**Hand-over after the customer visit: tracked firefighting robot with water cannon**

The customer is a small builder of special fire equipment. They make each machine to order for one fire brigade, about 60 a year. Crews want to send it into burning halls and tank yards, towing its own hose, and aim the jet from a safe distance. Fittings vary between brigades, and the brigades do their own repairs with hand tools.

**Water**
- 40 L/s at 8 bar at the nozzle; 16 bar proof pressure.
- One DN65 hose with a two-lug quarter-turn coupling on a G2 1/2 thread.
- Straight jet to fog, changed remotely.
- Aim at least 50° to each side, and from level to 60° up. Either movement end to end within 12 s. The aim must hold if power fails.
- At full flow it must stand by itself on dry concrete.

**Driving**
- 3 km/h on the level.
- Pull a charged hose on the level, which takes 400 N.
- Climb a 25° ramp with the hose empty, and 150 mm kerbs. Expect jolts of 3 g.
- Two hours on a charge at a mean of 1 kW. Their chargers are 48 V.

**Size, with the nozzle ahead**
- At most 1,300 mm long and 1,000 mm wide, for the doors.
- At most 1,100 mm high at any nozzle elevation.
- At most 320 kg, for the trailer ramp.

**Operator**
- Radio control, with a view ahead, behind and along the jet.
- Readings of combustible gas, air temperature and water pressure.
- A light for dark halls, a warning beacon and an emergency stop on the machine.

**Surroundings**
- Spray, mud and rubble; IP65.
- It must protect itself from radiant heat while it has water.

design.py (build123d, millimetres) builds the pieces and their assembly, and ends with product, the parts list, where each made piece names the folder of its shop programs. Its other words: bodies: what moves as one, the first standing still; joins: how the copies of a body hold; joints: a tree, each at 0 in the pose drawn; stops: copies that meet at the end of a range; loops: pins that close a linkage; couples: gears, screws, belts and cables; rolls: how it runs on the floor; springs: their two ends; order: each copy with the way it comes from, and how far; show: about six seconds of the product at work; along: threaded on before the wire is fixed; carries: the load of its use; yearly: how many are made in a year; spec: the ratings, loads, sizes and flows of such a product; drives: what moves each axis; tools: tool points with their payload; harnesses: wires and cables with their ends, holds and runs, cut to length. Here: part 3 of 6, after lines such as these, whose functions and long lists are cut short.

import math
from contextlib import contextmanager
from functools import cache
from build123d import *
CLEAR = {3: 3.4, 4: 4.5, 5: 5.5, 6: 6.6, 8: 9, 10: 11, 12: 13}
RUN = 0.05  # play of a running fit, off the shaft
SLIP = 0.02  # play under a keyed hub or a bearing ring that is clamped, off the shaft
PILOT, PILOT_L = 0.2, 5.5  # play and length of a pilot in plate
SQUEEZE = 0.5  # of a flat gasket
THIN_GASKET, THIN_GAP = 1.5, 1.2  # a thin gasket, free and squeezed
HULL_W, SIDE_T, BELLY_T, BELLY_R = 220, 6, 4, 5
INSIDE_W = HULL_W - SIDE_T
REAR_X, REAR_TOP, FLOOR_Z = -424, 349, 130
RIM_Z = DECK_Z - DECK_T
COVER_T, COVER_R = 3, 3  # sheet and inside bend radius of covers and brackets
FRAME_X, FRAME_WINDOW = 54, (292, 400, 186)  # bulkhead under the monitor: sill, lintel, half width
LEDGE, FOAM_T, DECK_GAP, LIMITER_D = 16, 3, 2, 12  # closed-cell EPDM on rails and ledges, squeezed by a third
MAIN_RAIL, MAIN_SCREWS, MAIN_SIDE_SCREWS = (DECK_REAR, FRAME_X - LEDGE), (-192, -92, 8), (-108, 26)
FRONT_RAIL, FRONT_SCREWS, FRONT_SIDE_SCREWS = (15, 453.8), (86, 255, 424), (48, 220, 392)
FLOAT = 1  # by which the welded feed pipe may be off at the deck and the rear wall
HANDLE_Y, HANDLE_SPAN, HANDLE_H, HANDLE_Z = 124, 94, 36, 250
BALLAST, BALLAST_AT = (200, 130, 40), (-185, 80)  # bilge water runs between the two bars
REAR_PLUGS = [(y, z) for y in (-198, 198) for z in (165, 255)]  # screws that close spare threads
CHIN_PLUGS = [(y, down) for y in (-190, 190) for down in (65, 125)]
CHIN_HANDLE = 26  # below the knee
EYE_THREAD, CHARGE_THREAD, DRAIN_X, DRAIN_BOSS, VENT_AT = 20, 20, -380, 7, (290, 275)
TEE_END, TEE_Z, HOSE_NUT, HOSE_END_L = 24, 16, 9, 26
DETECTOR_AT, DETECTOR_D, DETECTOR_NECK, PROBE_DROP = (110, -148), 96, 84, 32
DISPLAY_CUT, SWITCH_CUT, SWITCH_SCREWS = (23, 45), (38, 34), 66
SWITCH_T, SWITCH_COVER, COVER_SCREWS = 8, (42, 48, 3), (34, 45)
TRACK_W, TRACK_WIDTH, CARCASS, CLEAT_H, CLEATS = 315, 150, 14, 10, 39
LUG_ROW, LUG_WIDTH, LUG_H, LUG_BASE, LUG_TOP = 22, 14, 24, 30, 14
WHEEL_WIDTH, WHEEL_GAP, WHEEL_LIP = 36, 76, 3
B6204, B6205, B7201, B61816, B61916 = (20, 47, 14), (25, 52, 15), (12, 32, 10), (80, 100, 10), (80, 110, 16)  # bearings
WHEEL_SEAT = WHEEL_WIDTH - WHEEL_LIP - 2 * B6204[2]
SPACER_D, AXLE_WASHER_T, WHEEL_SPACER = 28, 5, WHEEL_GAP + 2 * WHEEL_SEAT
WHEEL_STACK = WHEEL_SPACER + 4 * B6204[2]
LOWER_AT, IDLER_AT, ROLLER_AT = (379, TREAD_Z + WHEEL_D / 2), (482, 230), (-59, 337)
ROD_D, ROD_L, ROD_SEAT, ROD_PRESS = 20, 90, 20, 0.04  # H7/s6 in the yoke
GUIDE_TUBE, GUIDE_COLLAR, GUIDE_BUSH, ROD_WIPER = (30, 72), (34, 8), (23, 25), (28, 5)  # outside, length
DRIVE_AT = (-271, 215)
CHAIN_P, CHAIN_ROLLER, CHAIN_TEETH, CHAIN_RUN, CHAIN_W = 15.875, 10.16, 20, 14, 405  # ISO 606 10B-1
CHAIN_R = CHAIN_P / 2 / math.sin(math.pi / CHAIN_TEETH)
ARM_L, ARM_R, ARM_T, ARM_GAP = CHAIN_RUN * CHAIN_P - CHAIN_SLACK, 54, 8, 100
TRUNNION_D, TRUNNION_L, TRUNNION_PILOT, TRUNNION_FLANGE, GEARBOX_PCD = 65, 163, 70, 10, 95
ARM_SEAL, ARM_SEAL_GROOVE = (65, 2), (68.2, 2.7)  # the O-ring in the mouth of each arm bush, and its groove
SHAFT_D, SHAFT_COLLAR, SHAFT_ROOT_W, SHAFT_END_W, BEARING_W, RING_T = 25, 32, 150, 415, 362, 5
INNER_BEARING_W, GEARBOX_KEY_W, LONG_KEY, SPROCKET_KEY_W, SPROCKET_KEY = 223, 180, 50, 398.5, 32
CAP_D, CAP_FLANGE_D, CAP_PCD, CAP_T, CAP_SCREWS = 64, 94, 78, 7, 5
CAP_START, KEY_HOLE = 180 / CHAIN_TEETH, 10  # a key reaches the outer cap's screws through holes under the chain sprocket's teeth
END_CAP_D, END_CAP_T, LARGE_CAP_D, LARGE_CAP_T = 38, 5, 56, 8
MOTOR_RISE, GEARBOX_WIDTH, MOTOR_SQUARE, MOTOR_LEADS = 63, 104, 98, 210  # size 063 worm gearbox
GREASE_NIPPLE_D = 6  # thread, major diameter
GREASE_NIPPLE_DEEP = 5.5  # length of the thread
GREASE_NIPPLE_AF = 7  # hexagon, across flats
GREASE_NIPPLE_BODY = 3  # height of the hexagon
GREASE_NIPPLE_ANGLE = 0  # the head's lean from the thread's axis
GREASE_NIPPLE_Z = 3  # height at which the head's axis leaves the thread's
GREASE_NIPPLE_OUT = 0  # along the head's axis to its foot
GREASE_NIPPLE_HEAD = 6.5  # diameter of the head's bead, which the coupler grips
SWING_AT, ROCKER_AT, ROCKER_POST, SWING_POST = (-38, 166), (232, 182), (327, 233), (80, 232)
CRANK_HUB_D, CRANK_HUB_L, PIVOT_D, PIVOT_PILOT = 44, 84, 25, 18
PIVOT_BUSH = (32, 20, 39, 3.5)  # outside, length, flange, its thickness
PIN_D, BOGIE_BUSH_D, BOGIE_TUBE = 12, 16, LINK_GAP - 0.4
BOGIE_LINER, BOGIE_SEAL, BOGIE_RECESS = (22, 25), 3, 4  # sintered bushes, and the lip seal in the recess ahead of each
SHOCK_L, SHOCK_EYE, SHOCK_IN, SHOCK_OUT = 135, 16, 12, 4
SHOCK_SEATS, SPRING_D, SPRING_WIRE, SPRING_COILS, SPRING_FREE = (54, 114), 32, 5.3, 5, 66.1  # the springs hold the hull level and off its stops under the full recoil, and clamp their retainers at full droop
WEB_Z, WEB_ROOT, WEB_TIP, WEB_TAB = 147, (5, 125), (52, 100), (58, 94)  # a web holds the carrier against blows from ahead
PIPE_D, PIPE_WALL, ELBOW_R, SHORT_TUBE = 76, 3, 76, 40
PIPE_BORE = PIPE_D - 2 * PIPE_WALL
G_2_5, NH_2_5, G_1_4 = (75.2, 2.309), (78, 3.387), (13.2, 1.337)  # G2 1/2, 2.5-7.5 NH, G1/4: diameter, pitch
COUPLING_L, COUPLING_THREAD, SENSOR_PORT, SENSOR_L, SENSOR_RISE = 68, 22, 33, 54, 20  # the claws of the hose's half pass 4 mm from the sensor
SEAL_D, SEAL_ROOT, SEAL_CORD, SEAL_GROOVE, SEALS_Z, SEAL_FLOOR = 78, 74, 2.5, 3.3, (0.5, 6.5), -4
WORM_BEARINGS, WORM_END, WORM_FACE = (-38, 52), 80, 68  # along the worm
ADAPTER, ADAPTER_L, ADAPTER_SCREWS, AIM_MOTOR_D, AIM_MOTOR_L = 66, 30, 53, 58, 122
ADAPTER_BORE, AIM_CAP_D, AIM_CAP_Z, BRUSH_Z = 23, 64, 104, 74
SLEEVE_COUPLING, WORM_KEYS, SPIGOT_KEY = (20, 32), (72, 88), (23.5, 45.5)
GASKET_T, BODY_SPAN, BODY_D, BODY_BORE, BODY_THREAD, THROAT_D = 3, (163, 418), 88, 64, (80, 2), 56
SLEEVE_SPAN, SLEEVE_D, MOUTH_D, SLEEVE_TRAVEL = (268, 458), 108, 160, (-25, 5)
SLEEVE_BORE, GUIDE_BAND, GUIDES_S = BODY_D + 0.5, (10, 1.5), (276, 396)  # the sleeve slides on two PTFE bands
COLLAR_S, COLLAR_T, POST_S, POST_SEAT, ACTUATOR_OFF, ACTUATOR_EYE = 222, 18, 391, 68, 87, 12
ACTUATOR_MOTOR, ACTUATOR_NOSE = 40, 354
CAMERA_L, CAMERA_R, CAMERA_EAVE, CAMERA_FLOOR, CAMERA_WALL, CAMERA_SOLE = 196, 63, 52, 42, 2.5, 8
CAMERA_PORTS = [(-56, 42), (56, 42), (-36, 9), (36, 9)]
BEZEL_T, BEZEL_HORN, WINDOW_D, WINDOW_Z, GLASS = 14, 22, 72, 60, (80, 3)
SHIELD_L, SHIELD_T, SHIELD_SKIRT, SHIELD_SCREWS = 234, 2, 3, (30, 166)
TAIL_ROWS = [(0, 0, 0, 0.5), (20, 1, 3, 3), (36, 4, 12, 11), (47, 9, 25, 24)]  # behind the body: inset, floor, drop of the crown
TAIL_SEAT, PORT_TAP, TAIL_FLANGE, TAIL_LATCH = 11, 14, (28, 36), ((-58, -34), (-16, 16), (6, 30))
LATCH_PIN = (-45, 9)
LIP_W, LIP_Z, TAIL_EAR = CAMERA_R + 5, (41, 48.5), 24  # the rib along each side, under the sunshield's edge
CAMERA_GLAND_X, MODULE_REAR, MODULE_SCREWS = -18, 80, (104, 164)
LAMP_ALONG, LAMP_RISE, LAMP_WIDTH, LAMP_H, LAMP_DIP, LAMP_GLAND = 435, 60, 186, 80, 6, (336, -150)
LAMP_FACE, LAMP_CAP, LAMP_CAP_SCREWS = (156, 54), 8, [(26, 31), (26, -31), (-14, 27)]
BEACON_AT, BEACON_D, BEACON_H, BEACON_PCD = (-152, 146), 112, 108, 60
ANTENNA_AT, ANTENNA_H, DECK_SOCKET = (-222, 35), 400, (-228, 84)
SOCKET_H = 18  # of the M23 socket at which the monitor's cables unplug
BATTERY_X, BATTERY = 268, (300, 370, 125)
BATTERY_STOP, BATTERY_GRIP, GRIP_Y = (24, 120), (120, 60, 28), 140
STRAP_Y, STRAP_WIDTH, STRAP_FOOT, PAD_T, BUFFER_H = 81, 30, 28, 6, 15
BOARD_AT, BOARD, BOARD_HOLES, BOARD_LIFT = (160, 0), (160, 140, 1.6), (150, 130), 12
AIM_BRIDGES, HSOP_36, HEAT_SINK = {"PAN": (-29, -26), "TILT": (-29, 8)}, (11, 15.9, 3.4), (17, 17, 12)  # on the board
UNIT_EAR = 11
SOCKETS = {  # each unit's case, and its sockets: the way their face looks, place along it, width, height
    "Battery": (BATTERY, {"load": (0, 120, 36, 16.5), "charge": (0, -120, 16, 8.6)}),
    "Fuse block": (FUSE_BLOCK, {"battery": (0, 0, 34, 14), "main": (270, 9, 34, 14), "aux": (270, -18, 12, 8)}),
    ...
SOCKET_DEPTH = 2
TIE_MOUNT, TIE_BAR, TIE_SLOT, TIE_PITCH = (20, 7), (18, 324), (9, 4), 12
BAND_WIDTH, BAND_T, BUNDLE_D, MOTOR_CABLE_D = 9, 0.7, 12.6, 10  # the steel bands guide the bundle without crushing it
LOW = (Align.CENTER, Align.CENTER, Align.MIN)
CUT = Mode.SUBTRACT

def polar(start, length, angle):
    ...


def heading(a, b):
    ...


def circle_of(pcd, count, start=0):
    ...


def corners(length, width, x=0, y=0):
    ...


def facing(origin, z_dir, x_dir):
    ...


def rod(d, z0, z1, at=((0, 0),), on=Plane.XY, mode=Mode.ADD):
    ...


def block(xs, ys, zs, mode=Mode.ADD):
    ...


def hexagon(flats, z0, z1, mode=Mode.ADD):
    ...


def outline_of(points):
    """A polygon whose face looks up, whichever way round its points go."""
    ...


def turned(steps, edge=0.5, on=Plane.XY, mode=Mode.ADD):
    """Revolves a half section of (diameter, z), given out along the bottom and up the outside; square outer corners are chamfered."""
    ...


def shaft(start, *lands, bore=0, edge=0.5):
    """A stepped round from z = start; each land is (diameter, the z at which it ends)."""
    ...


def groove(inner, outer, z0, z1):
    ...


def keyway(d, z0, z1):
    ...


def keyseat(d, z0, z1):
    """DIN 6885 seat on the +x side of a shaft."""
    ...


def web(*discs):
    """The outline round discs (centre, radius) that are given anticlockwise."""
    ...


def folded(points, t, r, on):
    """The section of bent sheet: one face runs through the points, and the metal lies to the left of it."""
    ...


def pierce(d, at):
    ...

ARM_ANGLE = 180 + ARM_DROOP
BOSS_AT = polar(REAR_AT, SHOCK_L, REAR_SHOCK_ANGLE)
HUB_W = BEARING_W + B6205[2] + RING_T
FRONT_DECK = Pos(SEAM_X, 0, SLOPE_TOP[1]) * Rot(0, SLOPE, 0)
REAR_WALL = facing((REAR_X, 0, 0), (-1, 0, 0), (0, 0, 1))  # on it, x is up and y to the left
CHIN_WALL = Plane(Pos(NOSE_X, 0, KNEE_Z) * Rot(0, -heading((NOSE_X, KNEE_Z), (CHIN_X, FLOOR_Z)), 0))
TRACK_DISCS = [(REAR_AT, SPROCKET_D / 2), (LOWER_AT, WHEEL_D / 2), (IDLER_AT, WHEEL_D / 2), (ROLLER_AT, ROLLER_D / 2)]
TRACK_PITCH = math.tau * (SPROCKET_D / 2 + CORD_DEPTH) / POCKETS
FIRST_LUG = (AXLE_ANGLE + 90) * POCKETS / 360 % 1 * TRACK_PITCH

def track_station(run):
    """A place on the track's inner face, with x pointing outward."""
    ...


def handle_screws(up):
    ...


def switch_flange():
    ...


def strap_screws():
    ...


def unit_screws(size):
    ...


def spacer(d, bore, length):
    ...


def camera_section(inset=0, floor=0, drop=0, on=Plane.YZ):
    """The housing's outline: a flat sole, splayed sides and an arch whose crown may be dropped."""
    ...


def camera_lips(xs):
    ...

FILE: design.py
def make_sunshield():
    with BuildPart() as shield:
        with BuildSketch(Plane.YZ):
            with Locations((0, CAMERA_EAVE - CAMERA_R)):
                SlotCenterToCenter(2 * CAMERA_R, 2 * (CAMERA_R + SHIELD_T), rotation=90)
                SlotCenterToCenter(2 * CAMERA_R, 2 * CAMERA_R, rotation=90, mode=CUT)
            with Locations((0, CAMERA_EAVE - SHIELD_SKIRT)):
                Rectangle(3 * CAMERA_R, 4 * CAMERA_R, align=(Align.CENTER, Align.MAX), mode=CUT)
        extrude(amount=SHIELD_L)
        rod(CLEAR[3], CAMERA_EAVE, 3 * CAMERA_R, [(x, 0) for x in SHIELD_SCREWS], mode=CUT)
    return shield.part


def make_camera_bezel():
    with BuildPart() as bezel:
        extrude(camera_section(0.4), BEZEL_T, dir=(1, 0, 0))
        fillet(bezel.faces().sort_by(Axis.X)[-1].edges(), 3)
        block((BEZEL_T - 5, BEZEL_T), (-CAMERA_R, CAMERA_R), (CAMERA_EAVE + 5, 2 * CAMERA_R), CUT)
        rod(WINDOW_D + 24, 0, BEZEL_T - 3.5, [(0, WINDOW_Z)], Plane.YZ)  # arch over the window
        with BuildSketch(Plane.YZ):  # the frame rises at both sides of it
            with Locations((0, WINDOW_Z)):
                Circle(WINDOW_D / 2 + 14)
                Rectangle(2 * CAMERA_R, 2 * BEZEL_HORN, mode=Mode.INTERSECT)
        extrude(amount=BEZEL_T)
        camera_lips((0, BEZEL_T - 4))
        rod(GLASS[0] + 0.6, 0, GLASS[1], [(0, WINDOW_Z)], Plane.YZ, CUT)
        rod(WINDOW_D, 0, BEZEL_T, [(0, WINDOW_Z)], Plane.YZ, CUT)
        with BuildSketch(Plane.YZ.offset(GLASS[1] + 2.5)):  # arched recess round the window
            with Locations((0, WINDOW_Z)):
                Circle(WINDOW_D / 2 + 3)
                with Locations((0, -WINDOW_D / 4)):
                    RectangleRounded(WINDOW_D - 2, WINDOW_D / 2 + 7, 5)
        extrude(amount=BEZEL_T, mode=CUT)
        rod(CLEAR[4], 0, BEZEL_T, CAMERA_PORTS, Plane.YZ, CUT)
        rod(8.2, BEZEL_T - 3, BEZEL_T, CAMERA_PORTS, Plane.YZ, CUT)
    return bezel.part


def make_camera_tail():
    with BuildPart() as tail:
        loft([camera_section(inset, floor, drop, Plane.YZ.offset(-back)) for back, inset, floor, drop in TAIL_ROWS])
        rod(25, 0, 20, [(CAMERA_GLAND_X, 0)])  # boss for the gland
        camera_lips((-TAIL_EAR, 0))
        with BuildSketch(Plane.XY.offset(TAIL_FLANGE[0])):
            with Locations((-TAIL_ROWS[-1][0] - 1, 0)):
                RectangleRounded(TAIL_ROWS[-1][0] - TAIL_SEAT, 2 * CAMERA_R - 4, 8, align=(Align.MIN, Align.CENTER))
        extrude(amount=TAIL_FLANGE[1] - TAIL_FLANGE[0])
        block(*TAIL_LATCH)
        fillet(tail.edges().group_by(Axis.X)[0].filter_by(Axis.Y), 6)
        rod(20, *TAIL_LATCH[1], [LATCH_PIN], Plane.XZ)  # the latch's knuckle, its pin and the gaps beside its lever
        rod(6, TAIL_LATCH[1][0] - 2, TAIL_LATCH[1][1] + 2, [LATCH_PIN], Plane.XZ)
        for y in (-9, 9):
            block((TAIL_LATCH[0][0], LATCH_PIN[0] - 4), (y - 0.6, y + 0.6), (-10, TAIL_FLANGE[0] - 4), CUT)
        with BuildSketch(Plane.YZ):
            with Locations((0, 51)):
                RectangleRounded(84, 74, 30)
        extrude(amount=-30, mode=CUT)
        rod(12.4, 0, 30, [(CAMERA_GLAND_X, 0)], mode=CUT)
        with BuildSketch(Plane((CAMERA_GLAND_X, 0, COVER_T))):  # pocket for the gland's nut
            RegularPolygon(8.75, 6, major_radius=False)
        extrude(amount=20, mode=CUT)
        rod(CLEAR[4], -TAIL_SEAT, 0, CAMERA_PORTS, Plane.YZ, CUT)
        rod(8.2, -60, -TAIL_SEAT, CAMERA_PORTS, Plane.YZ, CUT)
    return tail.part


# ================================================================ Standard parts

CAP_HEAD = {3: 5.5, 4: 7, 5: 8.5, 6: 10, 8: 13}
BUTTON_HEAD = {3: 5.7, 4: 7.6, 5: 9.5, 6: 10.5, 8: 14}
SUNK_HEAD = 2.24  # times the thread, ISO 10642
HEX_HEAD = {6: (10, 4), 8: (13, 5.3), 10: (16, 6.4), 12: (18, 7.5)}
CLINCH = {3: (4.2, 6.3, 1.5), 4: (5.4, 7.9, 2), 5: (6.4, 8.7, 2), 6: (8.7, 11, 4)}  # shank, body, height
LOCK_NUT = {6: (5.2, 7), 10: (8.4, 11.4), 12: (10.8, 14.4)}
WASHER = {6: (6.4, 12, 1.6), 8: (8.4, 16, 1.6), 12: (13, 24, 2.5)}


def shank(d, length):
    turned([(0, -length), (0.8 * d, -length), (d, 0.1 * d - length), (d, 0), (0, 0)], 0)


def make_cap_screw(d, length):
    with BuildPart() as screw:
        shank(d, length)
        turned([(0, 0), (CAP_HEAD[d], 0), (CAP_HEAD[d], 0.9 * d), (0.9 * CAP_HEAD[d], d), (0, d)], 0)
        hexagon(0.8 * d, 0.45 * d, d, CUT)
    return screw.part


def make_button_screw(d, length):
    with BuildPart() as screw:
        shank(d, length)
        turned([(0, 0), (BUTTON_HEAD[d], 0), (BUTTON_HEAD[d], 0.1 * d), (0.8 * BUTTON_HEAD[d], 0.35 * d), (0.85 * d, 0.55 * d), (0, 0.55 * d)], 0)
        hexagon(0.62 * d, 0.2 * d, d, CUT)
    return screw.part


def make_countersunk_screw(d, length):
    with BuildPart() as screw:
        shank(d, length)
        turned([(0, -SUNK_HEAD * d / 2), (SUNK_HEAD * d, 0), (0, 0)], 0)
        hexagon(0.6 * d, -0.4 * d, 0, CUT)
    return screw.part


def make_set_screw(d, length):
    with BuildPart() as screw:
        shank(d, length)
        hexagon(0.5 * d, -0.6 * d, 0, CUT)
    return screw.part


def make_bolt(d, length):
    with BuildPart() as bolt:
        shank(d, length)
        hexagon(HEX_HEAD[d][0], 0, HEX_HEAD[d][1])
    return bolt.part


def make_shoulder_screw(d, length):
    with BuildPart() as screw:
        shaft(-16, (10, -3), (7.9, 0), (d - RUN, length), (18, length + 8), edge=0.3)
        hexagon(6, length + 3, length + 8, CUT)
    return screw.part


def make_lock_nut(d):
    with BuildPart() as nut:
        hexagon(HEX_HEAD[d][0], 0, LOCK_NUT[d][0])
        shaft(1, (0.93 * HEX_HEAD[d][0], LOCK_NUT[d][1]), edge=1)
        rod(d, 0, LOCK_NUT[d][1], mode=CUT)
    return nut.part


def make_washer(d):
    bore, outside, t = WASHER[d]
    with BuildPart() as washer:
        shaft(0, (outside, t), bore=bore, edge=0)
    return washer.part


def make_cup_washer():
    bore, _, t = WASHER[6]
    with BuildPart() as washer:
        turned([(bore, 0), (18, 0), (18, 1), (13, 2 * t), (CAP_HEAD[6] + 0.6, 2 * t), (CAP_HEAD[6] + 0.6, t), (bore, t)], 0)
    return washer.part


def bearing_ring(number, outer):
    bore, outside, width = BEARINGS[number]
    parting = bore + (outside - bore) * (0.48 if bore > 50 else 0.32) + 0.6 * outer
    balls = [(parting, 0.3 * width), (parting + (outside - bore) / 4, width / 2), (parting, 0.7 * width)] * (number in FLOATING)
    race = [(parting, 0), *balls, (parting, width)]
    with BuildPart() as ring:
        turned([(outside, 0), (outside, width), *race[::-1]] if outer else [(bore, 0), *race, (bore, width)], 0.3 * outer)
    return ring.part


BEARINGS = {6204: B6204, 6205: B6205, 7201: B7201, 61816: B61816, 61916: B61916}
FLOATING = (6205, 61816, 61916)


def make_inner_ring(number):
    return bearing_ring(number, False)


def make_outer_ring(number):
    return bearing_ring(number, True)


def circlip(inner, outer, t):
    with BuildPart() as clip:
        shaft(0, (outer, t), bore=inner, edge=0)
        block((-outer, 0), (-4, 4), (0, t), CUT)
    return clip.part


def make_wheel_circlip():
    return circlip(41, 49.5, 1.75)


def make_shaft_circlip():
    return circlip(46, 55, 2)


def make_arm_circlip():
    return circlip(62, 74, 2.5)


def make_spigot_circlip():
    return circlip(76.5, 90, 2.5)


def parallel_key(width, height, length, form=SlotOverall):
    """Lies along z, standing on x = 0."""
    with BuildPart() as key:
        with BuildSketch(facing((0, 0, 0), (1, 0, 0), (0, 0, 1))):
            form(length, width)
        extrude(amount=height)
    return key.part


def make_long_key():
    return parallel_key(8, 7, LONG_KEY)


def make_sprocket_key():
    """Its flank bears 65 MPa at the drive's rated torque and 135 at the peak."""
    return parallel_key(8, 7, SPROCKET_KEY, Rectangle)


def make_spigot_key():
    return parallel_key(6, 6, SPIGOT_KEY[1] - SPIGOT_KEY[0] - 6, Rectangle)


def make_worm_key():
    return parallel_key(4, 4, 12)


def o_ring(bore, cord=SEAL_CORD):
    with BuildPart() as ring:
        Torus((bore + cord) / 2, cord / 2)
    return ring.part


def make_arm_seal():
    return o_ring(*ARM_SEAL)


def make_bogie_seal():
    d = BOGIE_LINER[0]
    with BuildPart() as seal:
        turned([(BOGIE_BUSH_D + 1, 0), (d, 0), (d, BOGIE_SEAL), (d - 2, BOGIE_SEAL), (d - 3, 1), (BOGIE_BUSH_D + 1, BOGIE_SEAL), (BOGIE_BUSH_D - 0.4, BOGIE_SEAL)], 0)
    return seal.part


def make_swivel_seal():
    return o_ring(SEAL_ROOT)


def make_sleeve_seal():
    return o_ring(BODY_D - 4)


def make_guide_band():
    width, t = GUIDE_BAND
    with BuildPart() as band:
        shaft(0.1, (SLEEVE_BORE - RUN, width - 0.1), bore=SLEEVE_BORE - 2 * t, edge=0)
        block((-SLEEVE_BORE, 0), (-1, 1), (0, width), CUT)
    return band.part


def make_shaft_seal():
    with BuildPart() as seal:
        turned([(SHAFT_D, 0), (B6205[1], 0), (B6205[1], 7), (47, 7), (47, 2), (30, 2), (30, 6), (SHAFT_D, 6), (27, 3)], 0)
    return seal.part


def make_pivot_bush():
    outside, length, flange, t = PIVOT_BUSH
    with BuildPart() as bush:
        shaft(t - length, (outside, 0), (flange, t), bore=PIVOT_D, edge=0.6)
    return bush.part


def make_bogie_liner():
    return spacer(BOGIE_LINER[0], BOGIE_BUSH_D, BOGIE_LINER[1])


def make_guide_bush():
    return spacer(GUIDE_BUSH[0], ROD_D, GUIDE_BUSH[1])

def make_rod_wiper():
    d, length = ROD_WIPER
    with BuildPart() as wiper:
        turned([(ROD_D + 1, 0), (d, 0), (d, length), (d - 2, length), (d - 3, 2), (ROD_D + 1, length), (ROD_D - 0.3, length)], 0)
    return wiper.part


def make_grease_nipple_nipple():
    lean = math.radians(GREASE_NIPPLE_ANGLE)
    along = (math.sin(lean), 0, math.cos(lean))
    with BuildPart() as nipple:
        Cylinder(GREASE_NIPPLE_D / 2, GREASE_NIPPLE_DEEP, align=(Align.CENTER, Align.CENTER, Align.MAX))
        chamfer(nipple.edges().group_by(Axis.Z)[0], 0.6)
        with BuildSketch():
            RegularPolygon(GREASE_NIPPLE_AF / 2, 6, major_radius=False, rotation=30)  # a flat faces +x
        extrude(amount=GREASE_NIPPLE_BODY)
        with BuildSketch(Plane(origin=(0, 0, GREASE_NIPPLE_Z), x_dir=(along[2], 0, -along[0]), z_dir=(0, -1, 0))):  # half the head
            f = GREASE_NIPPLE_OUT
            Polygon((0, 0), (3, 0), (3, f), (2.45, f + 1.4), (2.45, f + 2.8), (GREASE_NIPPLE_HEAD / 2, f + 3.8), (GREASE_NIPPLE_HEAD / 2, f + 4.9), (1.6, f + 7.5), (0, f + 7.5), align=None)
        revolve(axis=Axis((0, 0, GREASE_NIPPLE_Z), along))
        with Locations(Plane(origin=(0, 0, GREASE_NIPPLE_Z), x_dir=(along[2], 0, -along[0]), z_dir=along).offset(GREASE_NIPPLE_OUT + 7.5)):
            Cylinder(1, 1, mode=Mode.SUBTRACT)
            with Locations((0, 0, -0.9)):
                Sphere(0.9)  # the ball that closes it
        with Locations((0, 0, -GREASE_NIPPLE_DEEP)):
            Cylinder(1.25, GREASE_NIPPLE_DEEP + GREASE_NIPPLE_Z, align=(Align.CENTER, Align.CENTER, Align.MIN), mode=Mode.SUBTRACT)
    return nipple.part


def make_elbow():
    """Starts along +z and turns toward +x."""
    with BuildPart() as elbow:
        with BuildSketch():
            Circle(PIPE_D / 2)
            Circle(PIPE_BORE / 2, mode=CUT)
        revolve(axis=Axis((ELBOW_R, 0, 0), (0, 1, 0)), revolution_arc=90)
    return elbow.part


def gland(thread, flats, height, bore):
    with BuildPart() as body:
        turned([(0, -8), (thread, -8), (thread, 6), (flats, 6), (flats, height - 4), (flats - 5, height), (0, height)], 0)
        hexagon(flats, 0, 4)
        hexagon(flats + 0.2, 6, 0.6 * height)
        rod(bore, -8, height, mode=CUT)
    return body.part


def make_small_gland():
    return gland(12, 15, 20, 4.6)


def make_deck_socket():
    with BuildPart() as socket:
        shaft(-10, (25, 0), (23, SOCKET_H))
        hexagon(29, 0, 5)
        groove(16, 19, 6, SOCKET_H)
    return socket.part


def make_drain_plug():
    with BuildPart() as plug:
        shank(12, 12)
        rod(17, 0, 3)
        hexagon(6, -4, 3, CUT)
    return plug.part


def make_limiter():
    with BuildPart() as ring:
        shaft(0, (LIMITER_D, DECK_GAP), bore=6.4, edge=0)
    return ring.part


def make_sealing_ring():
    with BuildPart() as ring:
        shaft(0, (15.5, 1.5), bore=12.2, edge=0)
    return ring.part


def make_vent():
    with BuildPart() as vent:
        shank(12, 8)
        hexagon(17, 0, 6)
    return vent.part


def make_weld_stud():
    with BuildPart() as stud:
        shaft(0, (7.5, 1), (6, 16), edge=0)
    return stud.part


def make_clinch_nut(d):
    neck, body, height = CLINCH[d]
    with BuildPart() as nut:
        shaft(-0.9, (neck, 0), (body, height), bore=d, edge=0)
    return nut.part


def make_buffer():
    with BuildPart() as buffer:
        shaft(0, (15, BUFFER_H))
        for z in (0, BUFFER_H - 4):
            rod(4, z, z + 4, mode=CUT)
    return buffer.part


def make_aim_bridge():
    with BuildPart() as chip:
        Box(*HSOP_36, align=LOW)
        Box(14.2, 11.4, 0.3, align=LOW)  # the two rows of leads
    return chip.part


def make_heat_sink():
    width, length, height = HEAT_SINK
    with BuildPart() as sink:
        Box(*HEAT_SINK, align=LOW)
        with Locations((0, 0, height / 2 + 2)), GridLocations((width - 1) / 4, 0, 4, 1):
            Box(3, length, height, mode=CUT)
    return sink.part


def make_standoff():
    with BuildPart() as post:
        shank(3, 6)
        hexagon(5.5, 0, BOARD_LIFT)
        rod(3, BOARD_LIFT - 7, BOARD_LIFT, mode=CUT)
    return post.part


def make_tie_mount():
    side, height = TIE_MOUNT
    with BuildPart() as mount:
        Box(side, side, 2, align=LOW)
        Box(11, 7, height, align=LOW)
        block((-3, 3), (-4, 4), (2, height - 2), CUT)
    return mount.part


def band_clip(d, cable):
    """A worm-drive band round a pipe, with the cable that it holds on the +x side."""
    discs = [((0, 0), d / 2), ((d / 2 + cable / 2, 0), cable / 2)]
    with BuildPart() as clip:
        extrude(web(*[(at, r + BAND_T) for at, r in discs]), BAND_WIDTH / 2, both=True)
        rod(8, -9, 9, [(-d / 2 - 4.2, 0)], Plane.XZ)
        extrude(web(*discs), BAND_WIDTH / 2, both=True, mode=CUT)
    return clip.part


def make_pipe_band():
    return band_clip(PIPE_D, BUNDLE_D)


def make_motor_band():
    return band_clip(AIM_MOTOR_D, MOTOR_CABLE_D)


def make_handle():
    end = HANDLE_SPAN / 2 + 10
    with BuildPart() as handle:
        with BuildSketch(Plane.YZ):
            half = [(end - 32, HANDLE_H - 11), (end - 21, 10), (end - 21, 0), (end, 0), (end, 12), (end - 24, HANDLE_H)]
            outline_of(half + [(-y, z) for y, z in half[::-1]])
        extrude(amount=10, both=True)
        rod(CLEAR[6], 0, HANDLE_H, circle_of(HANDLE_SPAN, 2, 90), mode=CUT)
        rod(11.5, 7, HANDLE_H, circle_of(HANDLE_SPAN, 2, 90), mode=CUT)
    return handle.part


# ================================================================ Bought units


def make_track():
    edge, top = TRACK_WIDTH / 2, CARCASS + CLEAT_H
    with BuildPart() as link:  # one pitch: a cross rib with its centre block, and two guide lugs
        with BuildSketch(Plane.XZ):
            outline_of([(8, -edge), (CARCASS + 1, -edge), (top - 1, 16 - edge), (top - 1, edge - 16), (CARCASS + 1, edge), (8, edge)])
        extrude(amount=5, both=True)
        block((8, top), (-14, 14), (-15, 15))
        for z in (LUG_ROW, -LUG_ROW - LUG_WIDTH):
            with BuildSketch(Plane.XY.offset(z)):
                flank = [(9, LUG_BASE / 2), (0, LUG_BASE / 2), (-LUG_H, LUG_TOP / 2)]
                outline_of(flank + [(x, -y) for x, y in flank[::-1]])
            extrude(amount=LUG_WIDTH)
    with BuildPart() as track:
        extrude(web(*[(at, r + CARCASS) for at, r in TRACK_DISCS]), edge, both=True)
        extrude(web(*TRACK_DISCS), edge, both=True, mode=CUT)
        with Locations(*[track_station(FIRST_LUG + k * TRACK_PITCH) for k in range(CLEATS)]):
            add(link.part)
        block((-1000, 1000), (-CLEAT_H, 0), (-edge, edge), CUT)  # the ground presses the tread flat
    return track.part


def make_chain():
    rollers = [(k * ARM_L / CHAIN_RUN, side * CHAIN_R) for k in range(1, CHAIN_RUN) for side in (-1, 1)]
    rollers += [polar((x, 0), CHAIN_R, start + k * 360 / CHAIN_TEETH) for x, start in ((0, 90), (ARM_L, -90)) for k in range(CHAIN_TEETH // 2 + 1)]
    with BuildPart() as chain:
        with BuildSketch(Plane.XY.offset(4.85), Plane.XY.offset(-8.25)):
            with Locations((ARM_L / 2, 0)):
                SlotCenterToCenter(ARM_L, 2 * CHAIN_R + 14)
                SlotCenterToCenter(ARM_L, 2 * CHAIN_R - 14, mode=CUT)
        extrude(amount=3.4)
        rod(CHAIN_ROLLER, -4.85, 4.85, rollers)
        rod(5.08, -9.8, 9.8, rollers)
    return chain.part


def make_chain_sprocket():
    seat, hub = CHAIN_ROLLER / 2 + 0.05, (HUB_W - CHAIN_W, SHAFT_END_W - CHAIN_W)
    with BuildPart() as sprocket:
        with BuildSketch():
            Circle(CHAIN_R + 3.5)
            with PolarLocations(CHAIN_R, CHAIN_TEETH):
                Polygon((-2, -4.6), (5, -7.8), (5, 7.8), (-2, 4.6), align=None, mode=CUT)
                Circle(seat, mode=CUT)
        extrude(amount=4.55, both=True)
        rod(45, *hub)
        rod(SHAFT_D + SLIP, *hub, mode=CUT)
        keyway(SHAFT_D, *hub)
        rod(KEY_HOLE, *hub, circle_of(CAP_PCD, CAP_SCREWS, CAP_START), mode=CUT)
    return sprocket.part


def shock_eye(x):
    rod(20, 0.1, SHOCK_EYE - 0.1, [(x, 0)])
    rod(PIN_D + 0.05, 0, SHOCK_EYE, [(x, 0)], mode=CUT)


SHOCK_AXIS = facing((0, 0, SHOCK_EYE / 2), (1, 0, 0), (0, 1, 0))
PISTON = (76, 82)


def make_shock_body():
    seat = SHOCK_SEATS[0]
    with BuildPart() as body:
        turned([(0, 7), (13, 7), (13, seat - 6), (SPRING_D + 2, seat - 6), (SPRING_D + 2, seat), (20, seat), (20, 92), (0, 92)], on=SHOCK_AXIS)
        rod(3, seat - 6, seat, circle_of(SPRING_D + 3, 14), SHOCK_AXIS, CUT)
        shock_eye(0)
        rod(15.1, PISTON[0] - SHOCK_IN, PISTON[1] + SHOCK_OUT, on=SHOCK_AXIS, mode=CUT)
        rod(8.1, PISTON[1], 92, on=SHOCK_AXIS, mode=CUT)
    return body.part


def make_shock_rod():
    seat = SHOCK_SEATS[1] + 4
    with BuildPart() as plunger:
        turned([(0, PISTON[0]), (15, PISTON[0]), (15, PISTON[1]), (8, PISTON[1]), (8, seat), (18, seat), (18, seat + 2), (13, seat + 4), (13, SHOCK_L - 7), (0, SHOCK_L - 7)], on=SHOCK_AXIS)
        shock_eye(SHOCK_L)
    return plunger.part


def make_spring_retainer():
    seat = SHOCK_SEATS[1]
    with BuildPart() as retainer:
        rod(SPRING_D + 1, seat, seat + 4, on=SHOCK_AXIS)
        rod(8, seat, seat + 4, on=SHOCK_AXIS, mode=CUT)
        block((seat, seat + 4), (0, 30), (SHOCK_EYE / 2 - 4, SHOCK_EYE / 2 + 4), CUT)
    return retainer.part


def make_traction_gearbox():
    """z runs along the hollow shaft; either face bolts to the hull."""
    half = GEARBOX_WIDTH / 2
    with BuildPart() as gearbox:
        with BuildSketch():
            with Locations((0, 15)):
                RectangleRounded(144, 174, 18)
        extrude(amount=half - 8, both=True)
        rod(116, -half, half)
        rod(96, 72, 92, [(MOTOR_RISE, 0)], Plane.YZ)
        rod(45.1, -half, half, mode=CUT)
        rod(100.1, -20.1, 20.1, mode=CUT)
        for z in (-half, half - 16):
            rod(8, z, z + 16, circle_of(GEARBOX_PCD, 4, 45), mode=CUT)
    return gearbox.part


def make_gearbox_output():
    half = GEARBOX_WIDTH / 2 - 1
    with BuildPart() as output:
        shaft(-half, (45, -20), (100, 20), (45, half), bore=SHAFT_D + SLIP)
        keyway(SHAFT_D, -half, half)
    return output.part


def make_traction_motor():
    with BuildPart() as motor:
        with BuildSketch(Plane.YZ.offset(92)):
            with Locations((MOTOR_RISE, 0)):
                RectangleRounded(MOTOR_SQUARE, MOTOR_SQUARE, 16)
        extrude(amount=160)
        block((150, MOTOR_LEADS), (MOTOR_RISE + 45, MOTOR_RISE + 75), (-32, 32))  # terminal box
    return motor.part


def make_traction_brake():
    """Its latching lever frees the track for towing; it is reached through the bulkhead's window, with the front deck off."""
    with BuildPart() as brake:
        rod(88, 252, 296, [(MOTOR_RISE, 0)], Plane.YZ)
        rod(10, -30, 30, [(300, MOTOR_RISE)])
        block((297, 303), (MOTOR_RISE, MOTOR_RISE + 60), (-6, 6))
        rod(12, -12, 12, [(300, MOTOR_RISE + 60)])
    return brake.part


def make_aim_motor():
    """Its flange stands on z = 0, its shaft points down."""
    with BuildPart() as motor:
        with BuildSketch():
            RectangleRounded(ADAPTER, ADAPTER, 5)
            pierce(CLEAR[5], corners(ADAPTER_SCREWS, ADAPTER_SCREWS))
        extrude(amount=6)
        shaft(-2, (ADAPTER_BORE - 0.1, 3), (AIM_MOTOR_D, AIM_CAP_Z), edge=0)
        rod(12.1, -2, 10, mode=CUT)
        rod(9, -AIM_MOTOR_D / 2 - 2, AIM_MOTOR_D / 2 + 2, [(0, BRUSH_Z)], Plane.XZ)  # brush caps
    return motor.part


def make_aim_motor_cap():
    start = AIM_CAP_Z
    with BuildPart() as cap:
        shaft(start, (AIM_CAP_D, AIM_MOTOR_L - 5), (36, AIM_MOTOR_L), edge=1.5)
        rod(12, start, AIM_MOTOR_L - 7, circle_of(AIM_CAP_D, 2))
        rod(7, start, AIM_MOTOR_L - 3, circle_of(AIM_CAP_D, 2))  # heads of the tie screws
    return cap.part


def make_aim_motor_shaft():
    tip = WORM_END + 1 - WORM_FACE - ADAPTER_L
    with BuildPart() as spindle:
        shaft(tip, (B7201[0] - SLIP, 10))
        keyseat(B7201[0], tip + 1, tip + 13)
    return spindle.part


def make_actuator():
    """Drawn at its place along the jet, with the tube on the z axis and the motor above it."""
    pin, rear = COLLAR_S + COLLAR_T / 2, COLLAR_S + 22
    with BuildPart() as actuator:
        with BuildSketch(Plane.XY.offset(rear)):
            add(web(((-10, -10), 9), ((ACTUATOR_MOTOR, 0), 19), ((-10, 10), 9)))
        extrude(amount=26, dir=(0, 0, 1))
        fillet(actuator.faces().sort_by(Axis.Z)[0].edges(), 3)
        with BuildSketch(Plane.XY.offset(rear + 26)):
            RectangleRounded(36, 32, 9)
            pierce(4, [(-6, 16), (6, 16), (-18, 0)])
        extrude(amount=ACTUATOR_NOSE - 8 - rear - 26)
        rod(31, ACTUATOR_NOSE - 8, ACTUATOR_NOSE)
        rod(4, ACTUATOR_NOSE, ACTUATOR_NOSE + 1.5, circle_of(24, 3))
        with BuildSketch(Plane.XY.offset(rear + 26)):  # the tube's socket
            RectangleRounded(37.5, 36, 9)
        extrude(amount=12)
        motor, end = Plane((ACTUATOR_MOTOR, 0, 0)), ACTUATOR_NOSE - 10
        seam = [(37, end - 8), (36, end - 7.5), (37, end - 7)]
        turned([(0, rear + 26), (37, rear + 26), *seam, (37, end - 3), (32, end), (8, end), (8, end - 1.5), (0, end - 1.5)], 0, motor)
        rod(5, end, end + 1.5, circle_of(24, 2), motor)  # screws of the motor's end cap
        rod(16.1, 290, ACTUATOR_NOSE, mode=CUT)
        actuator_eye(pin, rear + 1)
    return actuator.part


def actuator_eye(z, root):
    half = ACTUATOR_EYE / 2 - 0.1
    rod(19, -half, half, [(0, z)], Plane.XZ)
    block((-5, 5), (-half, half), (z, root))
    rod(PIN_D + 0.05, -half, half, [(0, z)], Plane.XZ, CUT)


def make_actuator_rod():
    with BuildPart() as plunger:
        rod(16, 290 - SLEEVE_TRAVEL[0], POST_S - 11)
        actuator_eye(POST_S, POST_S - 12)
    return plunger.part


def make_hose_coupling():
    """Two-lug quarter-turn fire coupling, DN65, with a G2 1/2 socket."""
    with BuildPart() as coupling:
        outside = [(92, 0), (92, 14), (98, 16), (98, COUPLING_L - 16), (103, COUPLING_L - 14), (103, COUPLING_L)]
        inside = [(78, COUPLING_L), (78, COUPLING_L - 6), (60, COUPLING_L - 6), (60, COUPLING_THREAD + GASKET_T - SQUEEZE), (G_2_5[0], COUPLING_THREAD + GASKET_T - SQUEEZE)]
        turned([(G_2_5[0], 0), *outside, *inside])
        groove(96.4, 100, COUPLING_L - 23, COUPLING_L - 22)  # seam between the socket and the claw ring
        for turn in (SENSOR_RISE, SENSOR_RISE + 180):
            with BuildSketch(Plane.XZ.rotated((0, 0, turn + 28))):  # ledge behind which the other half's claw turns
                outline_of([(50, COUPLING_L - 12), (55, COUPLING_L - 11), (55, COUPLING_L), (50, COUPLING_L)])
            revolve(axis=Axis.Z, revolution_arc=112)
            with BuildSketch(Plane.XZ.rotated((0, 0, turn))):
                outline_of([(50, COUPLING_L - 13), (64, COUPLING_L - 10), (64, COUPLING_L + 20), (50, COUPLING_L + 20), (50, COUPLING_L + 14), (56, COUPLING_L + 14), (56, COUPLING_L - 1), (50, COUPLING_L - 1)])
            revolve(axis=Axis.Z, revolution_arc=30)
            with BuildSketch(Plane.XZ.rotated((0, 0, turn + 15))):  # rib on the claw's back
                outline_of([(52, COUPLING_L - 13.5), (68, COUPLING_L - 11), (66, COUPLING_L + 19), (60, COUPLING_L + 19), (60, COUPLING_L - 3)])
            extrude(amount=2, both=True)
        rod(G_1_4[0], -55, 0, [(0, SENSOR_PORT)], Plane.XZ, CUT)
    return coupling.part


def make_coupling_seal():
    with BuildPart() as seal:
        shaft(COUPLING_L - 6, (78, COUPLING_L + 1), bore=62)
    return seal.part


def make_pressure_sensor():
    with BuildPart() as sensor:
        turned([(0, -12), (G_1_4[0], -12), (G_1_4[0], 7), (20, 7), (20, 38), (9, SENSOR_L), (0, SENSOR_L)], 0)
        hexagon(19, 0, 7)
        for z in (10, 13, 16):
            shaft(z, (22, z + 2))
    return sensor.part


def make_hose_tee():
    with BuildPart() as tee:
        shaft(-9, (G_1_4[0], 0))
        hexagon(17, 0, TEE_Z + 9)
        rod(G_1_4[0], -TEE_END, TEE_END, [(0, TEE_Z)], Plane.XZ)
        rod(7, -TEE_END, TEE_END, [(0, TEE_Z)], Plane.XZ, CUT)
        rod(8, -9, TEE_Z + 4, mode=CUT)
    return tee.part


def make_hose_end():
    """Swivel nut and crimped ferrule; z = 0 is its seat."""
    with BuildPart() as end:
        hexagon(17, -HOSE_NUT, 5)
        shaft(5, (9, 7), (13, HOSE_END_L))
        rod(G_1_4[0], -HOSE_NUT, 0, mode=CUT)
        rod(5, 0, HOSE_END_L, mode=CUT)
    return end.part


def make_weep_nipple():
    with BuildPart() as nipple:
        turned([(0, -4), (5, -4), (5, 3), (4, 3), (4, 8), (4.8, 8), (3.6, 12), (0, 12)], 0)
        hexagon(7, 0, 3)
        rod(2.5, -4, 12, mode=CUT)
    return nipple.part


def make_camera_module():
    with BuildPart() as camera:
        block((MODULE_REAR, 172), (-20, 20), (CAMERA_SOLE, WINDOW_Z))
        block((MODULE_REAR, 166), (-28, 28), (WINDOW_Z - 26, WINDOW_Z + 26))
        turned([(0, 160), (40, 160), (40, CAMERA_L - 1), (32, CAMERA_L - 1), (20, CAMERA_L - 6), (0, CAMERA_L - 4)], 0, facing((0, 0, WINDOW_Z), (1, 0, 0), (0, 0, 1)))
        lights = facing((CAMERA_L - 10, 0, WINDOW_Z), (1, 0, 0), (0, 0, 1))
        rod(WINDOW_D, 0, 2, on=lights)
        rod(8, 2, 8, circle_of(WINDOW_D - 16, 10), lights)  # infrared lamps
        rod(4, CAMERA_SOLE, CAMERA_SOLE + 10, [(x, 0) for x in MODULE_SCREWS], mode=CUT)
    return camera.part


def make_camera_glass():
    with BuildPart() as glass:
        rod(GLASS[0], 0, GLASS[1])
    return glass.part


def make_hull_camera():
    with BuildPart() as camera:
        turned([(0, -24), (EYE_THREAD, -24), (EYE_THREAD, 0), (30, 0), (28, 4), (18, 4), (16, 2), (0, 3)], 0)
    return camera.part


def make_charging_socket():
    with BuildPart() as socket:
        shaft(-18, (CHARGE_THREAD, 4), (22, 14), edge=1)
        hexagon(24, 0, 4)
    return socket.part


def make_lamp():
    """Its origin is the pivot; it shines along +x."""
    half = LAMP_WIDTH / 2
    with BuildPart() as lamp:
        with BuildSketch(Plane.XZ):
            with Locations((-20, 0)):
                Circle(36)
                with PolarLocations(32, 9, 108, 162):  # cooling fins
                    Rectangle(20, 4, mode=CUT)
            outline_of([(-20, -34), (24, -LAMP_H / 2), (34, -LAMP_H / 2), (34, LAMP_H / 2), (24, LAMP_H / 2), (-20, 34)])
        extrude(amount=half, both=True)
        block((22, 34), (-LAMP_FACE[0] / 2, LAMP_FACE[0] / 2), (-LAMP_FACE[1] / 2, LAMP_FACE[1] / 2), CUT)
        rod(6, 34, 36, [(y, z) for y in (-78, -26, 26, 78) for z in (-34, 34)], Plane.YZ)  # bezel screws
        for y in (-half, half - 14):
            rod(8, y, y + 14, on=Plane.XZ, mode=CUT)
        for y in (-half, half - 2):  # sunk screws of the end caps
            rod(8, y, y + 2, LAMP_CAP_SCREWS, Plane.XZ, CUT)
            rod(6, y, y + 2, LAMP_CAP_SCREWS, Plane.XZ)
        for y in (LAMP_CAP - half, half - LAMP_CAP):  # their seams
            block((33, 34), (y - 0.5, y + 0.5), (-LAMP_H / 2, LAMP_H / 2), CUT)
    return lamp.part


def make_lamp_reflector():
    with BuildPart() as reflector:
        block((22, 30), (-LAMP_FACE[0] / 2, LAMP_FACE[0] / 2), (-LAMP_FACE[1] / 2, LAMP_FACE[1] / 2))
        with Locations(Plane.YZ.offset(25)):
            with GridLocations(LAMP_FACE[0] / 6, LAMP_FACE[1] / 4, 6, 4):
                Cone(2.5, 6.3, 5, align=LOW, mode=CUT)
    return reflector.part


def make_lamp_lens():
    with BuildPart() as lens:
        block((30, 32), (-LAMP_FACE[0] / 2, LAMP_FACE[0] / 2), (-LAMP_FACE[1] / 2, LAMP_FACE[1] / 2))
    return lens.part


def make_beacon_base():
    with BuildPart() as base:
        shaft(0, (BEACON_D, 18), (BEACON_D - 7, 24))
        rod(6, 0, 12, circle_of(BEACON_PCD, 2), mode=CUT)
    return base.part


def make_beacon_dome():
    with BuildPart() as dome:
        turned([(0, 24), (92, 24), (86, BEACON_H - 8), (0, BEACON_H - 8)], 0)
        fillet(dome.edges().sort_by(Axis.Z)[-1], 18)
    return dome.part


def make_beacon_guard():
    r, wire = BEACON_D / 2, 3
    with BuildPart() as guard:
        shaft(18, (BEACON_D, 27), bore=BEACON_D - 7.04, edge=0)
        for d, z in ((BEACON_D, 56), (BEACON_D, 84), (48, BEACON_H - wire)):
            shaft(z, (d, z + wire), bore=d - 2 * wire - 1, edge=0)
        for turn in range(0, 360, 60):
            bar = folded([(r - 0.3, 25), (r - 0.3, BEACON_H - 0.2), (22, BEACON_H - 0.2)], wire - 0.4, 14, Plane.XZ.rotated((0, 0, turn)))
            extrude(bar, wire / 2, both=True)
    return guard.part


def make_antenna():
    with BuildPart() as antenna:
        whip = [(3, 52), (3, 134), (11, 142), (11, 194), (2, 204), (2, ANTENNA_H)]
        turned([(0, -14), (12, -14), (12, 0), (34, 0), (32, 10), (12, 26), (9, 50), *whip, (0, ANTENNA_H)], 0)
    return antenna.part


def make_gas_detector():
    """z = 0 is the panel's face; the sensor boss points to -x."""
    with BuildPart() as body:
        shaft(-56, (DETECTOR_D, -COVER_T - THIN_GAP), (DETECTOR_NECK, 22))
        rod(36, -62, 0, [(0, -PROBE_DROP)], Plane.YZ)
        rod(24, -62, -46, [(0, -PROBE_DROP)], Plane.YZ, CUT)
    return body.part


def make_detector_display():
    with BuildPart() as display:
        rod(66, 22, 31)
    return display.part


def make_detector_ring():
    with BuildPart() as ring:
        turned([(DETECTOR_NECK, 0), (108, 0), (108, 29), (100, 36), (70, 36), (66.4, 32), (66.4, 24), (DETECTOR_NECK, 24)], 1)
        with BuildSketch(Plane.XY.offset(8)):
            with PolarLocations(54, 12):
                Rectangle(9, 8)
        extrude(amount=30, mode=CUT)
    return ring.part


def make_detector_head():
    with BuildPart() as head:
        turned([(0, -14), (24, -14), (24, 26), (38, 26), (38, 52), (34, 52), (34, 64), (27, 64), (27, 60), (0, 60)])
        hexagon(38, 19, 30)
    return head.part


def make_heat_probe():
    with BuildPart() as probe:
        shaft(-14, (12, 0), (15, 30), edge=1)
        rod(2.5, 8, 30, circle_of(15, 8), mode=CUT)
    return probe.part


def make_stop_body():
    with BuildPart() as body:
        shaft(-13, (22, 0), (29.5, 11), (24, 17))
        rod(16.2, 3, 17, mode=CUT)
    return body.part


def make_stop_head():
    with BuildPart() as head:
        turned([(0, 8), (16, 8), (16, 22), (40, 22), (40, 28), (34, 32), (0, 34)], 1)
    return head.part


def make_stop_contacts():
    """The fixing ring with the contact blocks."""
    with BuildPart() as contacts:
        rod(29, -19, -COVER_T)
        block((-10, 10), (-19, 19), (-47, -19))
        rod(22, -14, -COVER_T, mode=CUT)
    return contacts.part


def make_push_button():
    with BuildPart() as button:
        shaft(-30, (19, 0), (22, 2.5))
        groove(13, 15, 1.5, 2.5)
    return button.part


def plain_nut(d, flats, t):
    with BuildPart() as nut:
        hexagon(flats, 0, t)
        rod(d, 0, t, mode=CUT)
    return nut.part


def make_button_nut():
    return plain_nut(19, 22, 3)


def make_gland_nut():
    return plain_nut(12, 17, 5)


def make_pressure_display():
    length, width = DISPLAY_CUT
    with BuildPart() as display:
        Box(length + 6, width + 4, 3, align=LOW)
        block((0.2 - length / 2, length / 2 - 0.2), (0.2 - width / 2, width / 2 - 0.2), (-20, 0))
        block((3 - length / 2, length / 2 - 3), (3 - width / 2, width / 2 - 3), (2.5, 3), CUT)
    return display.part


def make_main_switch():
    length, width = SWITCH_CUT
    top = SWITCH_T + SWITCH_COVER[2]
    with BuildPart() as switch:
        extrude(switch_flange(), SWITCH_T)
        with Locations((0, 0, SWITCH_T)):  # flip cover
            Box(*SWITCH_COVER, align=LOW)
        chamfer(switch.faces().sort_by(Axis.Z)[-1].edges(), 1)
        block((-7, 7), (-20, 20), (top - 1, top), CUT)  # window between the hinge and the finger rib
        rod(5, -17, 17, [(x, top - 0.5) for x in (-15, 15)], Plane.XZ)
        rod(9, SWITCH_T, top + 3, corners(*COVER_SCREWS), mode=CUT)
        rod(3, 1, SWITCH_T, corners(*COVER_SCREWS), mode=CUT)
        block((0.3 - length / 2, length / 2 - 0.3), (0.3 - width / 2, width / 2 - 0.3), (-36, 0))
    return switch.part


def socket_mouth(piece, name):
    (length, width, height), (way, along, *_) = SOCKETS[piece][0], SOCKETS[piece][1][name]
    return Rot(0, 0, way) * facing(((width if way % 180 else length) / 2, along, height / 2), (1, 0, 0), (0, 1, 0)).location


def sockets(piece):
    for name, (*_, width, height) in SOCKETS[piece][1].items():
        with Locations(socket_mouth(piece, name)):
            Box(width, height, 2 * SOCKET_DEPTH, mode=CUT)


def make_battery():
    with BuildPart() as battery:
        Box(*BATTERY, align=LOW)
        fillet(battery.edges(), 6)
        sockets("Battery")
        length, width, depth = BATTERY_GRIP
        with Locations((0, -GRIP_Y, BATTERY[2]), (0, GRIP_Y, BATTERY[2])):  # recessed handles
            Box(length, width, 2 * depth, mode=CUT)
            Box(length, 16, 6, align=(Align.CENTER, Align.CENTER, Align.MAX))
    return battery.part


def module_case(piece):
    size = length, width, _ = SOCKETS[piece][0]
    Box(*size, align=LOW)
    sockets(piece)
    block((-length / 2 - UNIT_EAR, length / 2 + UNIT_EAR), (-width / 4, width / 4), (0, 3))
    rod(CLEAR[4], 0, 3, unit_screws(size), mode=CUT)


def finned(piece):
    with BuildPart() as unit:
        module_case(piece)
        length, _, height = SOCKETS[piece][0]
        with Locations((0, 0, height)):
            with GridLocations(1, 9, 1, 7):
                Box(length, 5, 14, mode=CUT)
    return unit.part


def plain(piece):
    with BuildPart() as unit:
        module_case(piece)
        chamfer(unit.faces().sort_by(Axis.Z)[-1].edges(), 2)
    return unit.part


def make_traction_driver():
    return finned("Traction driver")


def make_converter():
    return finned("Converter")


def make_contactor():
    return plain("Contactor")


def make_fuse_block():
    return plain("Fuse block")


def make_radio():
    return plain("Radio")


# ================================================================ Assembly: each copy's place, body, joins and step

# Screws without a lock nut are set with medium threadlocker, fittings in the water and through the hull with thread sealant,
# and flanges on the hull on a film of sealant. They still come apart, so no join is listed for this
PLACES, BODIES, ORDER = {}, {"hull": []}, []
JOINS, JOINTS, STOPS, LOOPS, COUPLES, SPRINGS, DRIVES = [], [], [], [], [], [], []
BENCHES = [ORDER]
SIDES = {"right": -1, "left": 1}
UP, DOWN, AHEAD = (0, 0, 1), (0, 0, -1), (1, 0, 0)


def point(frame, *local):
    return [round(v, 3) for v in (frame * Pos(*local)).position]


def toward(frame, local=UP):
    return [round(v, 5) for v in (frame * Pos(*local)).position - frame.position]


def place(piece, body, at):
    PLACES.setdefault(piece, []).append(at)
    name = f"{piece}-{len(PLACES[piece])}"
    BODIES.setdefault(body, []).append(name)
    return name


def step(names, frame=Location(), way=UP, travel=120, path=None, **words):
    move = {"path": [toward(frame, leg) for leg in path]} if path else {"from": toward(frame, way), "travel": travel}
    BENCHES[-1].append({"put": list(names), **(move if BENCHES[-1] and "in_place" not in words else {}), **words})


def put(piece, body, at, /, way=UP, travel=120, join=(), **words):
    """One copy, or a list of copies in one step; way is in the piece's own axes, and join is (kind, copy, ...)."""
    places = at if isinstance(at, list) else [at]
    names = [place(piece, body, p) for p in places]
    step(names, places[0], way, travel, **words)
    JOINS.extend([name, other, join[0]] for name in names for other in join[1:])
    return names if isinstance(at, list) else names[0]


def put_unit(parts, at, way=UP, travel=120, **words):
    names = [place(piece, body, at) for piece, body in parts]
    step(names, at, way, travel, **words)
    return names


@contextmanager
def group(name, frame=Location(), way=UP, travel=120, **words):
    BENCHES.append([])
    yield
    steps = BENCHES.pop()
    BENCHES[-1].append({"group": name, "steps": steps})
    step(["@" + name], frame, way, travel, **words)


def spots(frame, points, z=0):
    return [frame * Pos(x, y, z) for x, y in points]


def hinge(name, on, frame, **words):
    JOINTS.append({"name": name, "type": "hinge", "on": on, "moves": name, "at": point(frame, 0, 0, 0), "axis": toward(frame), **words})


def outward(side, at, w, turn=0):
    return facing((at[0], side * w, at[1]), (0, side, 0), (math.cos(math.radians(turn)), 0, math.sin(math.radians(turn)))).location


def inward(side, at, w, turn=0):
    return outward(side, at, w, turn) * FLIP


def upright(side, at, w, t=0, turn=0):
    """Seen the same way round on both sides, from w out to w + t."""
    return outward(-1, at, w if side < 0 else -w - t, turn)


FLIP = Rot(180, 0, 0)
RIM, FLOOR = Pos(0, 0, RIM_Z), Pos(BATTERY_X, 0, FLOOR_Z + BELLY_T)


def behind(frame, points, t):
    """Places on the far face of a sheet."""
    return [at * FLIP for at in spots(frame, points, -t)]


def fit_bearing(number, at, inner, outer, way=UP, travel=120, housing=None, shaft=None):
    rings = put_unit([(f"Bearing {number} inner ring", inner), (f"Bearing {number} outer ring", outer)], at, way, travel)
    JOINS.extend([ring, seat, "press"] for ring, seat in zip(rings, (shaft, housing)) if seat)
    return rings


def fit_hull():
    with group("hull tub"):  # MIG welded in a jig
        belly, walls = put("Belly", "hull", Location()), []
        JOINS.extend([belly, stud, "weld"] for stud in put("Weld stud", "hull", spots(FLOOR, corners(strap_screws(), 2 * STRAP_Y)), travel=320))
        put("Ballast", "hull", [Pos(BALLAST_AT[0], side * BALLAST_AT[1], FLOOR_Z + BELLY_T) for side in SIDES.values()], travel=320, join=("weld", belly))
        frame = put("Monitor frame", "hull", Plane.YZ.offset(FRAME_X).location, (0, 1, 0), 300, ("weld", belly))
        put("Tie bar", "hull", Pos(FRAME_X - SIDE_T, 0, FRAME_WINDOW[1] - COVER_T), (-1, 0, 0), join=("weld", frame))
        for side in SIDES.values():
            walls.append(put("Hull side", "hull", upright(side, (0, 0), INSIDE_W, SIDE_T), (0, 0, -side), join=("weld", belly, frame)))
            stop = upright(side, (BATTERY_X, FLOOR_Z + BELLY_T), BATTERY[1] / 2 + FLOAT, SIDE_T, 90)
            put("Battery stop", "hull", stop, AHEAD, 320, ("weld", belly))
            put("Shock boss", "hull", outward(side, BOSS_AT, HULL_W), join=("weld", walls[-1]))
            put("Shock post", "hull", [outward(side, at, HULL_W) for at in (SWING_POST, ROCKER_POST)], join=("weld", walls[-1]))
            put("Carrier web", "hull", facing((0, side * HULL_W, WEB_Z), (0, 0, side), AHEAD).location, (0, 1, 0), join=("weld", walls[-1]))
        for rim, along, wall in ((RIM, MAIN_RAIL[1], frame), (FRONT_DECK, FRONT_RAIL[0] - LEDGE, frame), (FRONT_DECK, FRONT_RAIL[1], belly)):
            put("Seal ledge", "hull", rim * Pos(along, 0, -DECK_GAP - COVER_T), path=[(-5 * (wall == belly), 0, 1), (0, 0, 60)], join=("weld", wall))
        drain = Pos(DRAIN_X, 0, FLOOR_Z) * FLIP
        put("Drain boss", "hull", drain, join=("weld", belly))
    put("Sealing ring", "hull", drain * Pos(0, 0, DRAIN_BOSS))
    put("Drain plug", "hull", drain * Pos(0, 0, DRAIN_BOSS + 1.5))
    for side in SIDES.values():
        put("Vent", "hull", outward(side, VENT_AT, HULL_W))
    for wall, up, plugs in ((REAR_WALL, HANDLE_Z, REAR_PLUGS), (CHIN_WALL, CHIN_HANDLE, CHIN_PLUGS)):
        put("Handle", "hull", spots(wall.location, [(up, -HANDLE_Y), (up, HANDLE_Y)]))
        put("Cap screw M6x20", "hull", spots(wall.location, handle_screws(up), 7))
        put("Lock nut M6", "hull", behind(wall.location, handle_screws(up), BELLY_T))
        put("Button screw M6x10", "hull", spots(wall.location, [p[::-1] for p in plugs]))

def fit_axles(side):
    put("Stub axle", "hull", outward(side, ROLLER_AT, HULL_W))
    root = inward(side, ROLLER_AT, INSIDE_W)
    put("Washer M12", "hull", root)
    put("Bolt M12x25", "hull", root * Pos(0, 0, WASHER[12][2]))
    put("Pivot axle", "hull", [outward(side, at, HULL_W) for at in (SWING_AT, ROCKER_AT)])
    fit_end_caps("hull", [inward(side, at, INSIDE_W) for at in (SWING_AT, ROCKER_AT)], path=[(0, 0, 40), (35, 0, 0), (0, side * 300, 0)])


def fit_end_caps(body, places, **words):
    put("End cap", body, places, **words)
    put("Bolt M10x25", body, [at * Pos(0, 0, END_CAP_T) for at in places], **words)


def fit_drive(hand, side):
    body, on_shaft = f"{hand} drive", lambda w: outward(side, DRIVE_AT, w, ARM_ANGLE)
    wall = outward(side, DRIVE_AT, HULL_W)
    with group(f"{hand} trunnion", wall, travel=260):
        tube = put("Trunnion", "hull", wall)
        spindle = put("Drive shaft", body, on_shaft(0), travel=260)
        fit_bearing(6205, on_shaft(INNER_BEARING_W), body, "hull", DOWN, housing=tube, shaft=spindle)
        fit_bearing(6205, on_shaft(BEARING_W), body, "hull", housing=tube, shaft=spindle)
        put("Shaft circlip", "hull", on_shaft(BEARING_W + B6205[2]), join=("snap", tube))
        put("Shaft seal", "hull", on_shaft(HULL_W - PILOT_L + 0.5), DOWN, join=("press", tube))
        put("Long key", body, on_shaft(GEARBOX_KEY_W) * Pos(SHAFT_D / 2 - 4, 0, 0), AHEAD)
    seat = upright(side, DRIVE_AT, INSIDE_W - GEARBOX_WIDTH / 2)
    unit = [place(piece, "hull", seat) for piece in ("Traction gearbox", "Traction motor", "Traction brake")]
    output = place("Gearbox output", body, seat * Rot(0, 0, ARM_ANGLE))
    step([*unit, output], path=[(0, -side * 70, 0), (0, 0, 320)])
    put("Cap screw M8x30", "hull", spots(wall, circle_of(GEARBOX_PCD, 4, 45), TRUNNION_FLANGE), travel=200)
    hinge(body, "hull", upright(side, DRIVE_AT, TRACK_W) * FLIP)
    DRIVES.append({"joint": body, "by": [unit[0], output], "rated": 78, "peak": 160, "speed": 612, "brake": True})


def fit_wheel(piece, name, carrier, at, hand, way=UP, bushes=False):
    with group(name, at, way, 200):
        disc = put(piece, name, at)
        for k in (1, 0):
            fit_bearing(6204, at * Pos(0, 0, WHEEL_SEAT + k * B6204[2]), carrier, name, DOWN, housing=disc)
        put("Wheel circlip", name, at * Pos(0, 0, WHEEL_SEAT - 1.75), DOWN, join=("snap", disc))
        if bushes:
            put("Road bush", carrier, at * Pos(0, 0, WHEEL_SEAT) * FLIP)
            put("Road bush", carrier, at * Pos(0, 0, WHEEL_SEAT + 2 * B6204[2]))
    hinge(name, carrier, Pos(at.position) * Rot(-90, 0, 0))
    WHEELS[hand].append((name, disc))


WHEELS = {hand: [] for hand in SIDES}


def fit_inner_wheel(piece, name, carrier, hand, side, at):
    """The roller goes onto a stub axle; a front wheel is threaded on its axle through the tube of its carrier."""
    stub = carrier == "hull"
    fit_wheel(piece, f"{hand} inner {name}", carrier, inward(side, at, TRACK_W - WHEEL_GAP / 2), hand, DOWN if stub else UP)
    if stub:
        put("Wheel spacer", carrier, outward(side, at, TRACK_W - WHEEL_SPACER / 2), travel=200)
    else:
        put("Front axle", carrier, outward(side, at, TRACK_W - WHEEL_STACK / 2), DOWN, 200)


def fit_outer_wheel(piece, name, carrier, hand, side, at):
    fit_wheel(piece, f"{hand} outer {name}", carrier, outward(side, at, TRACK_W + WHEEL_GAP / 2), hand)
    end = outward(side, at, TRACK_W + WHEEL_STACK / 2)
    put("Axle washer", carrier, end)
    put("Lock nut M12", carrier, end * Pos(0, 0, AXLE_WASHER_T))


def swing_range(pivot, eye, post):
    """How far an arm turns each way until its shock reaches the end of its stroke."""
    a, b = math.dist(pivot, eye), math.dist(pivot, post)
    opening = lambda length: math.degrees(math.acos((a * a + b * b - length * length) / (2 * a * b)))
    sense = 1 if (heading(pivot, eye) - heading(pivot, post)) % 360 < 180 else -1
    return sorted(round(sense * (opening(SHOCK_L + stroke) - opening(math.dist(eye, post))), 2) for stroke in (-SHOCK_IN, SHOCK_OUT))
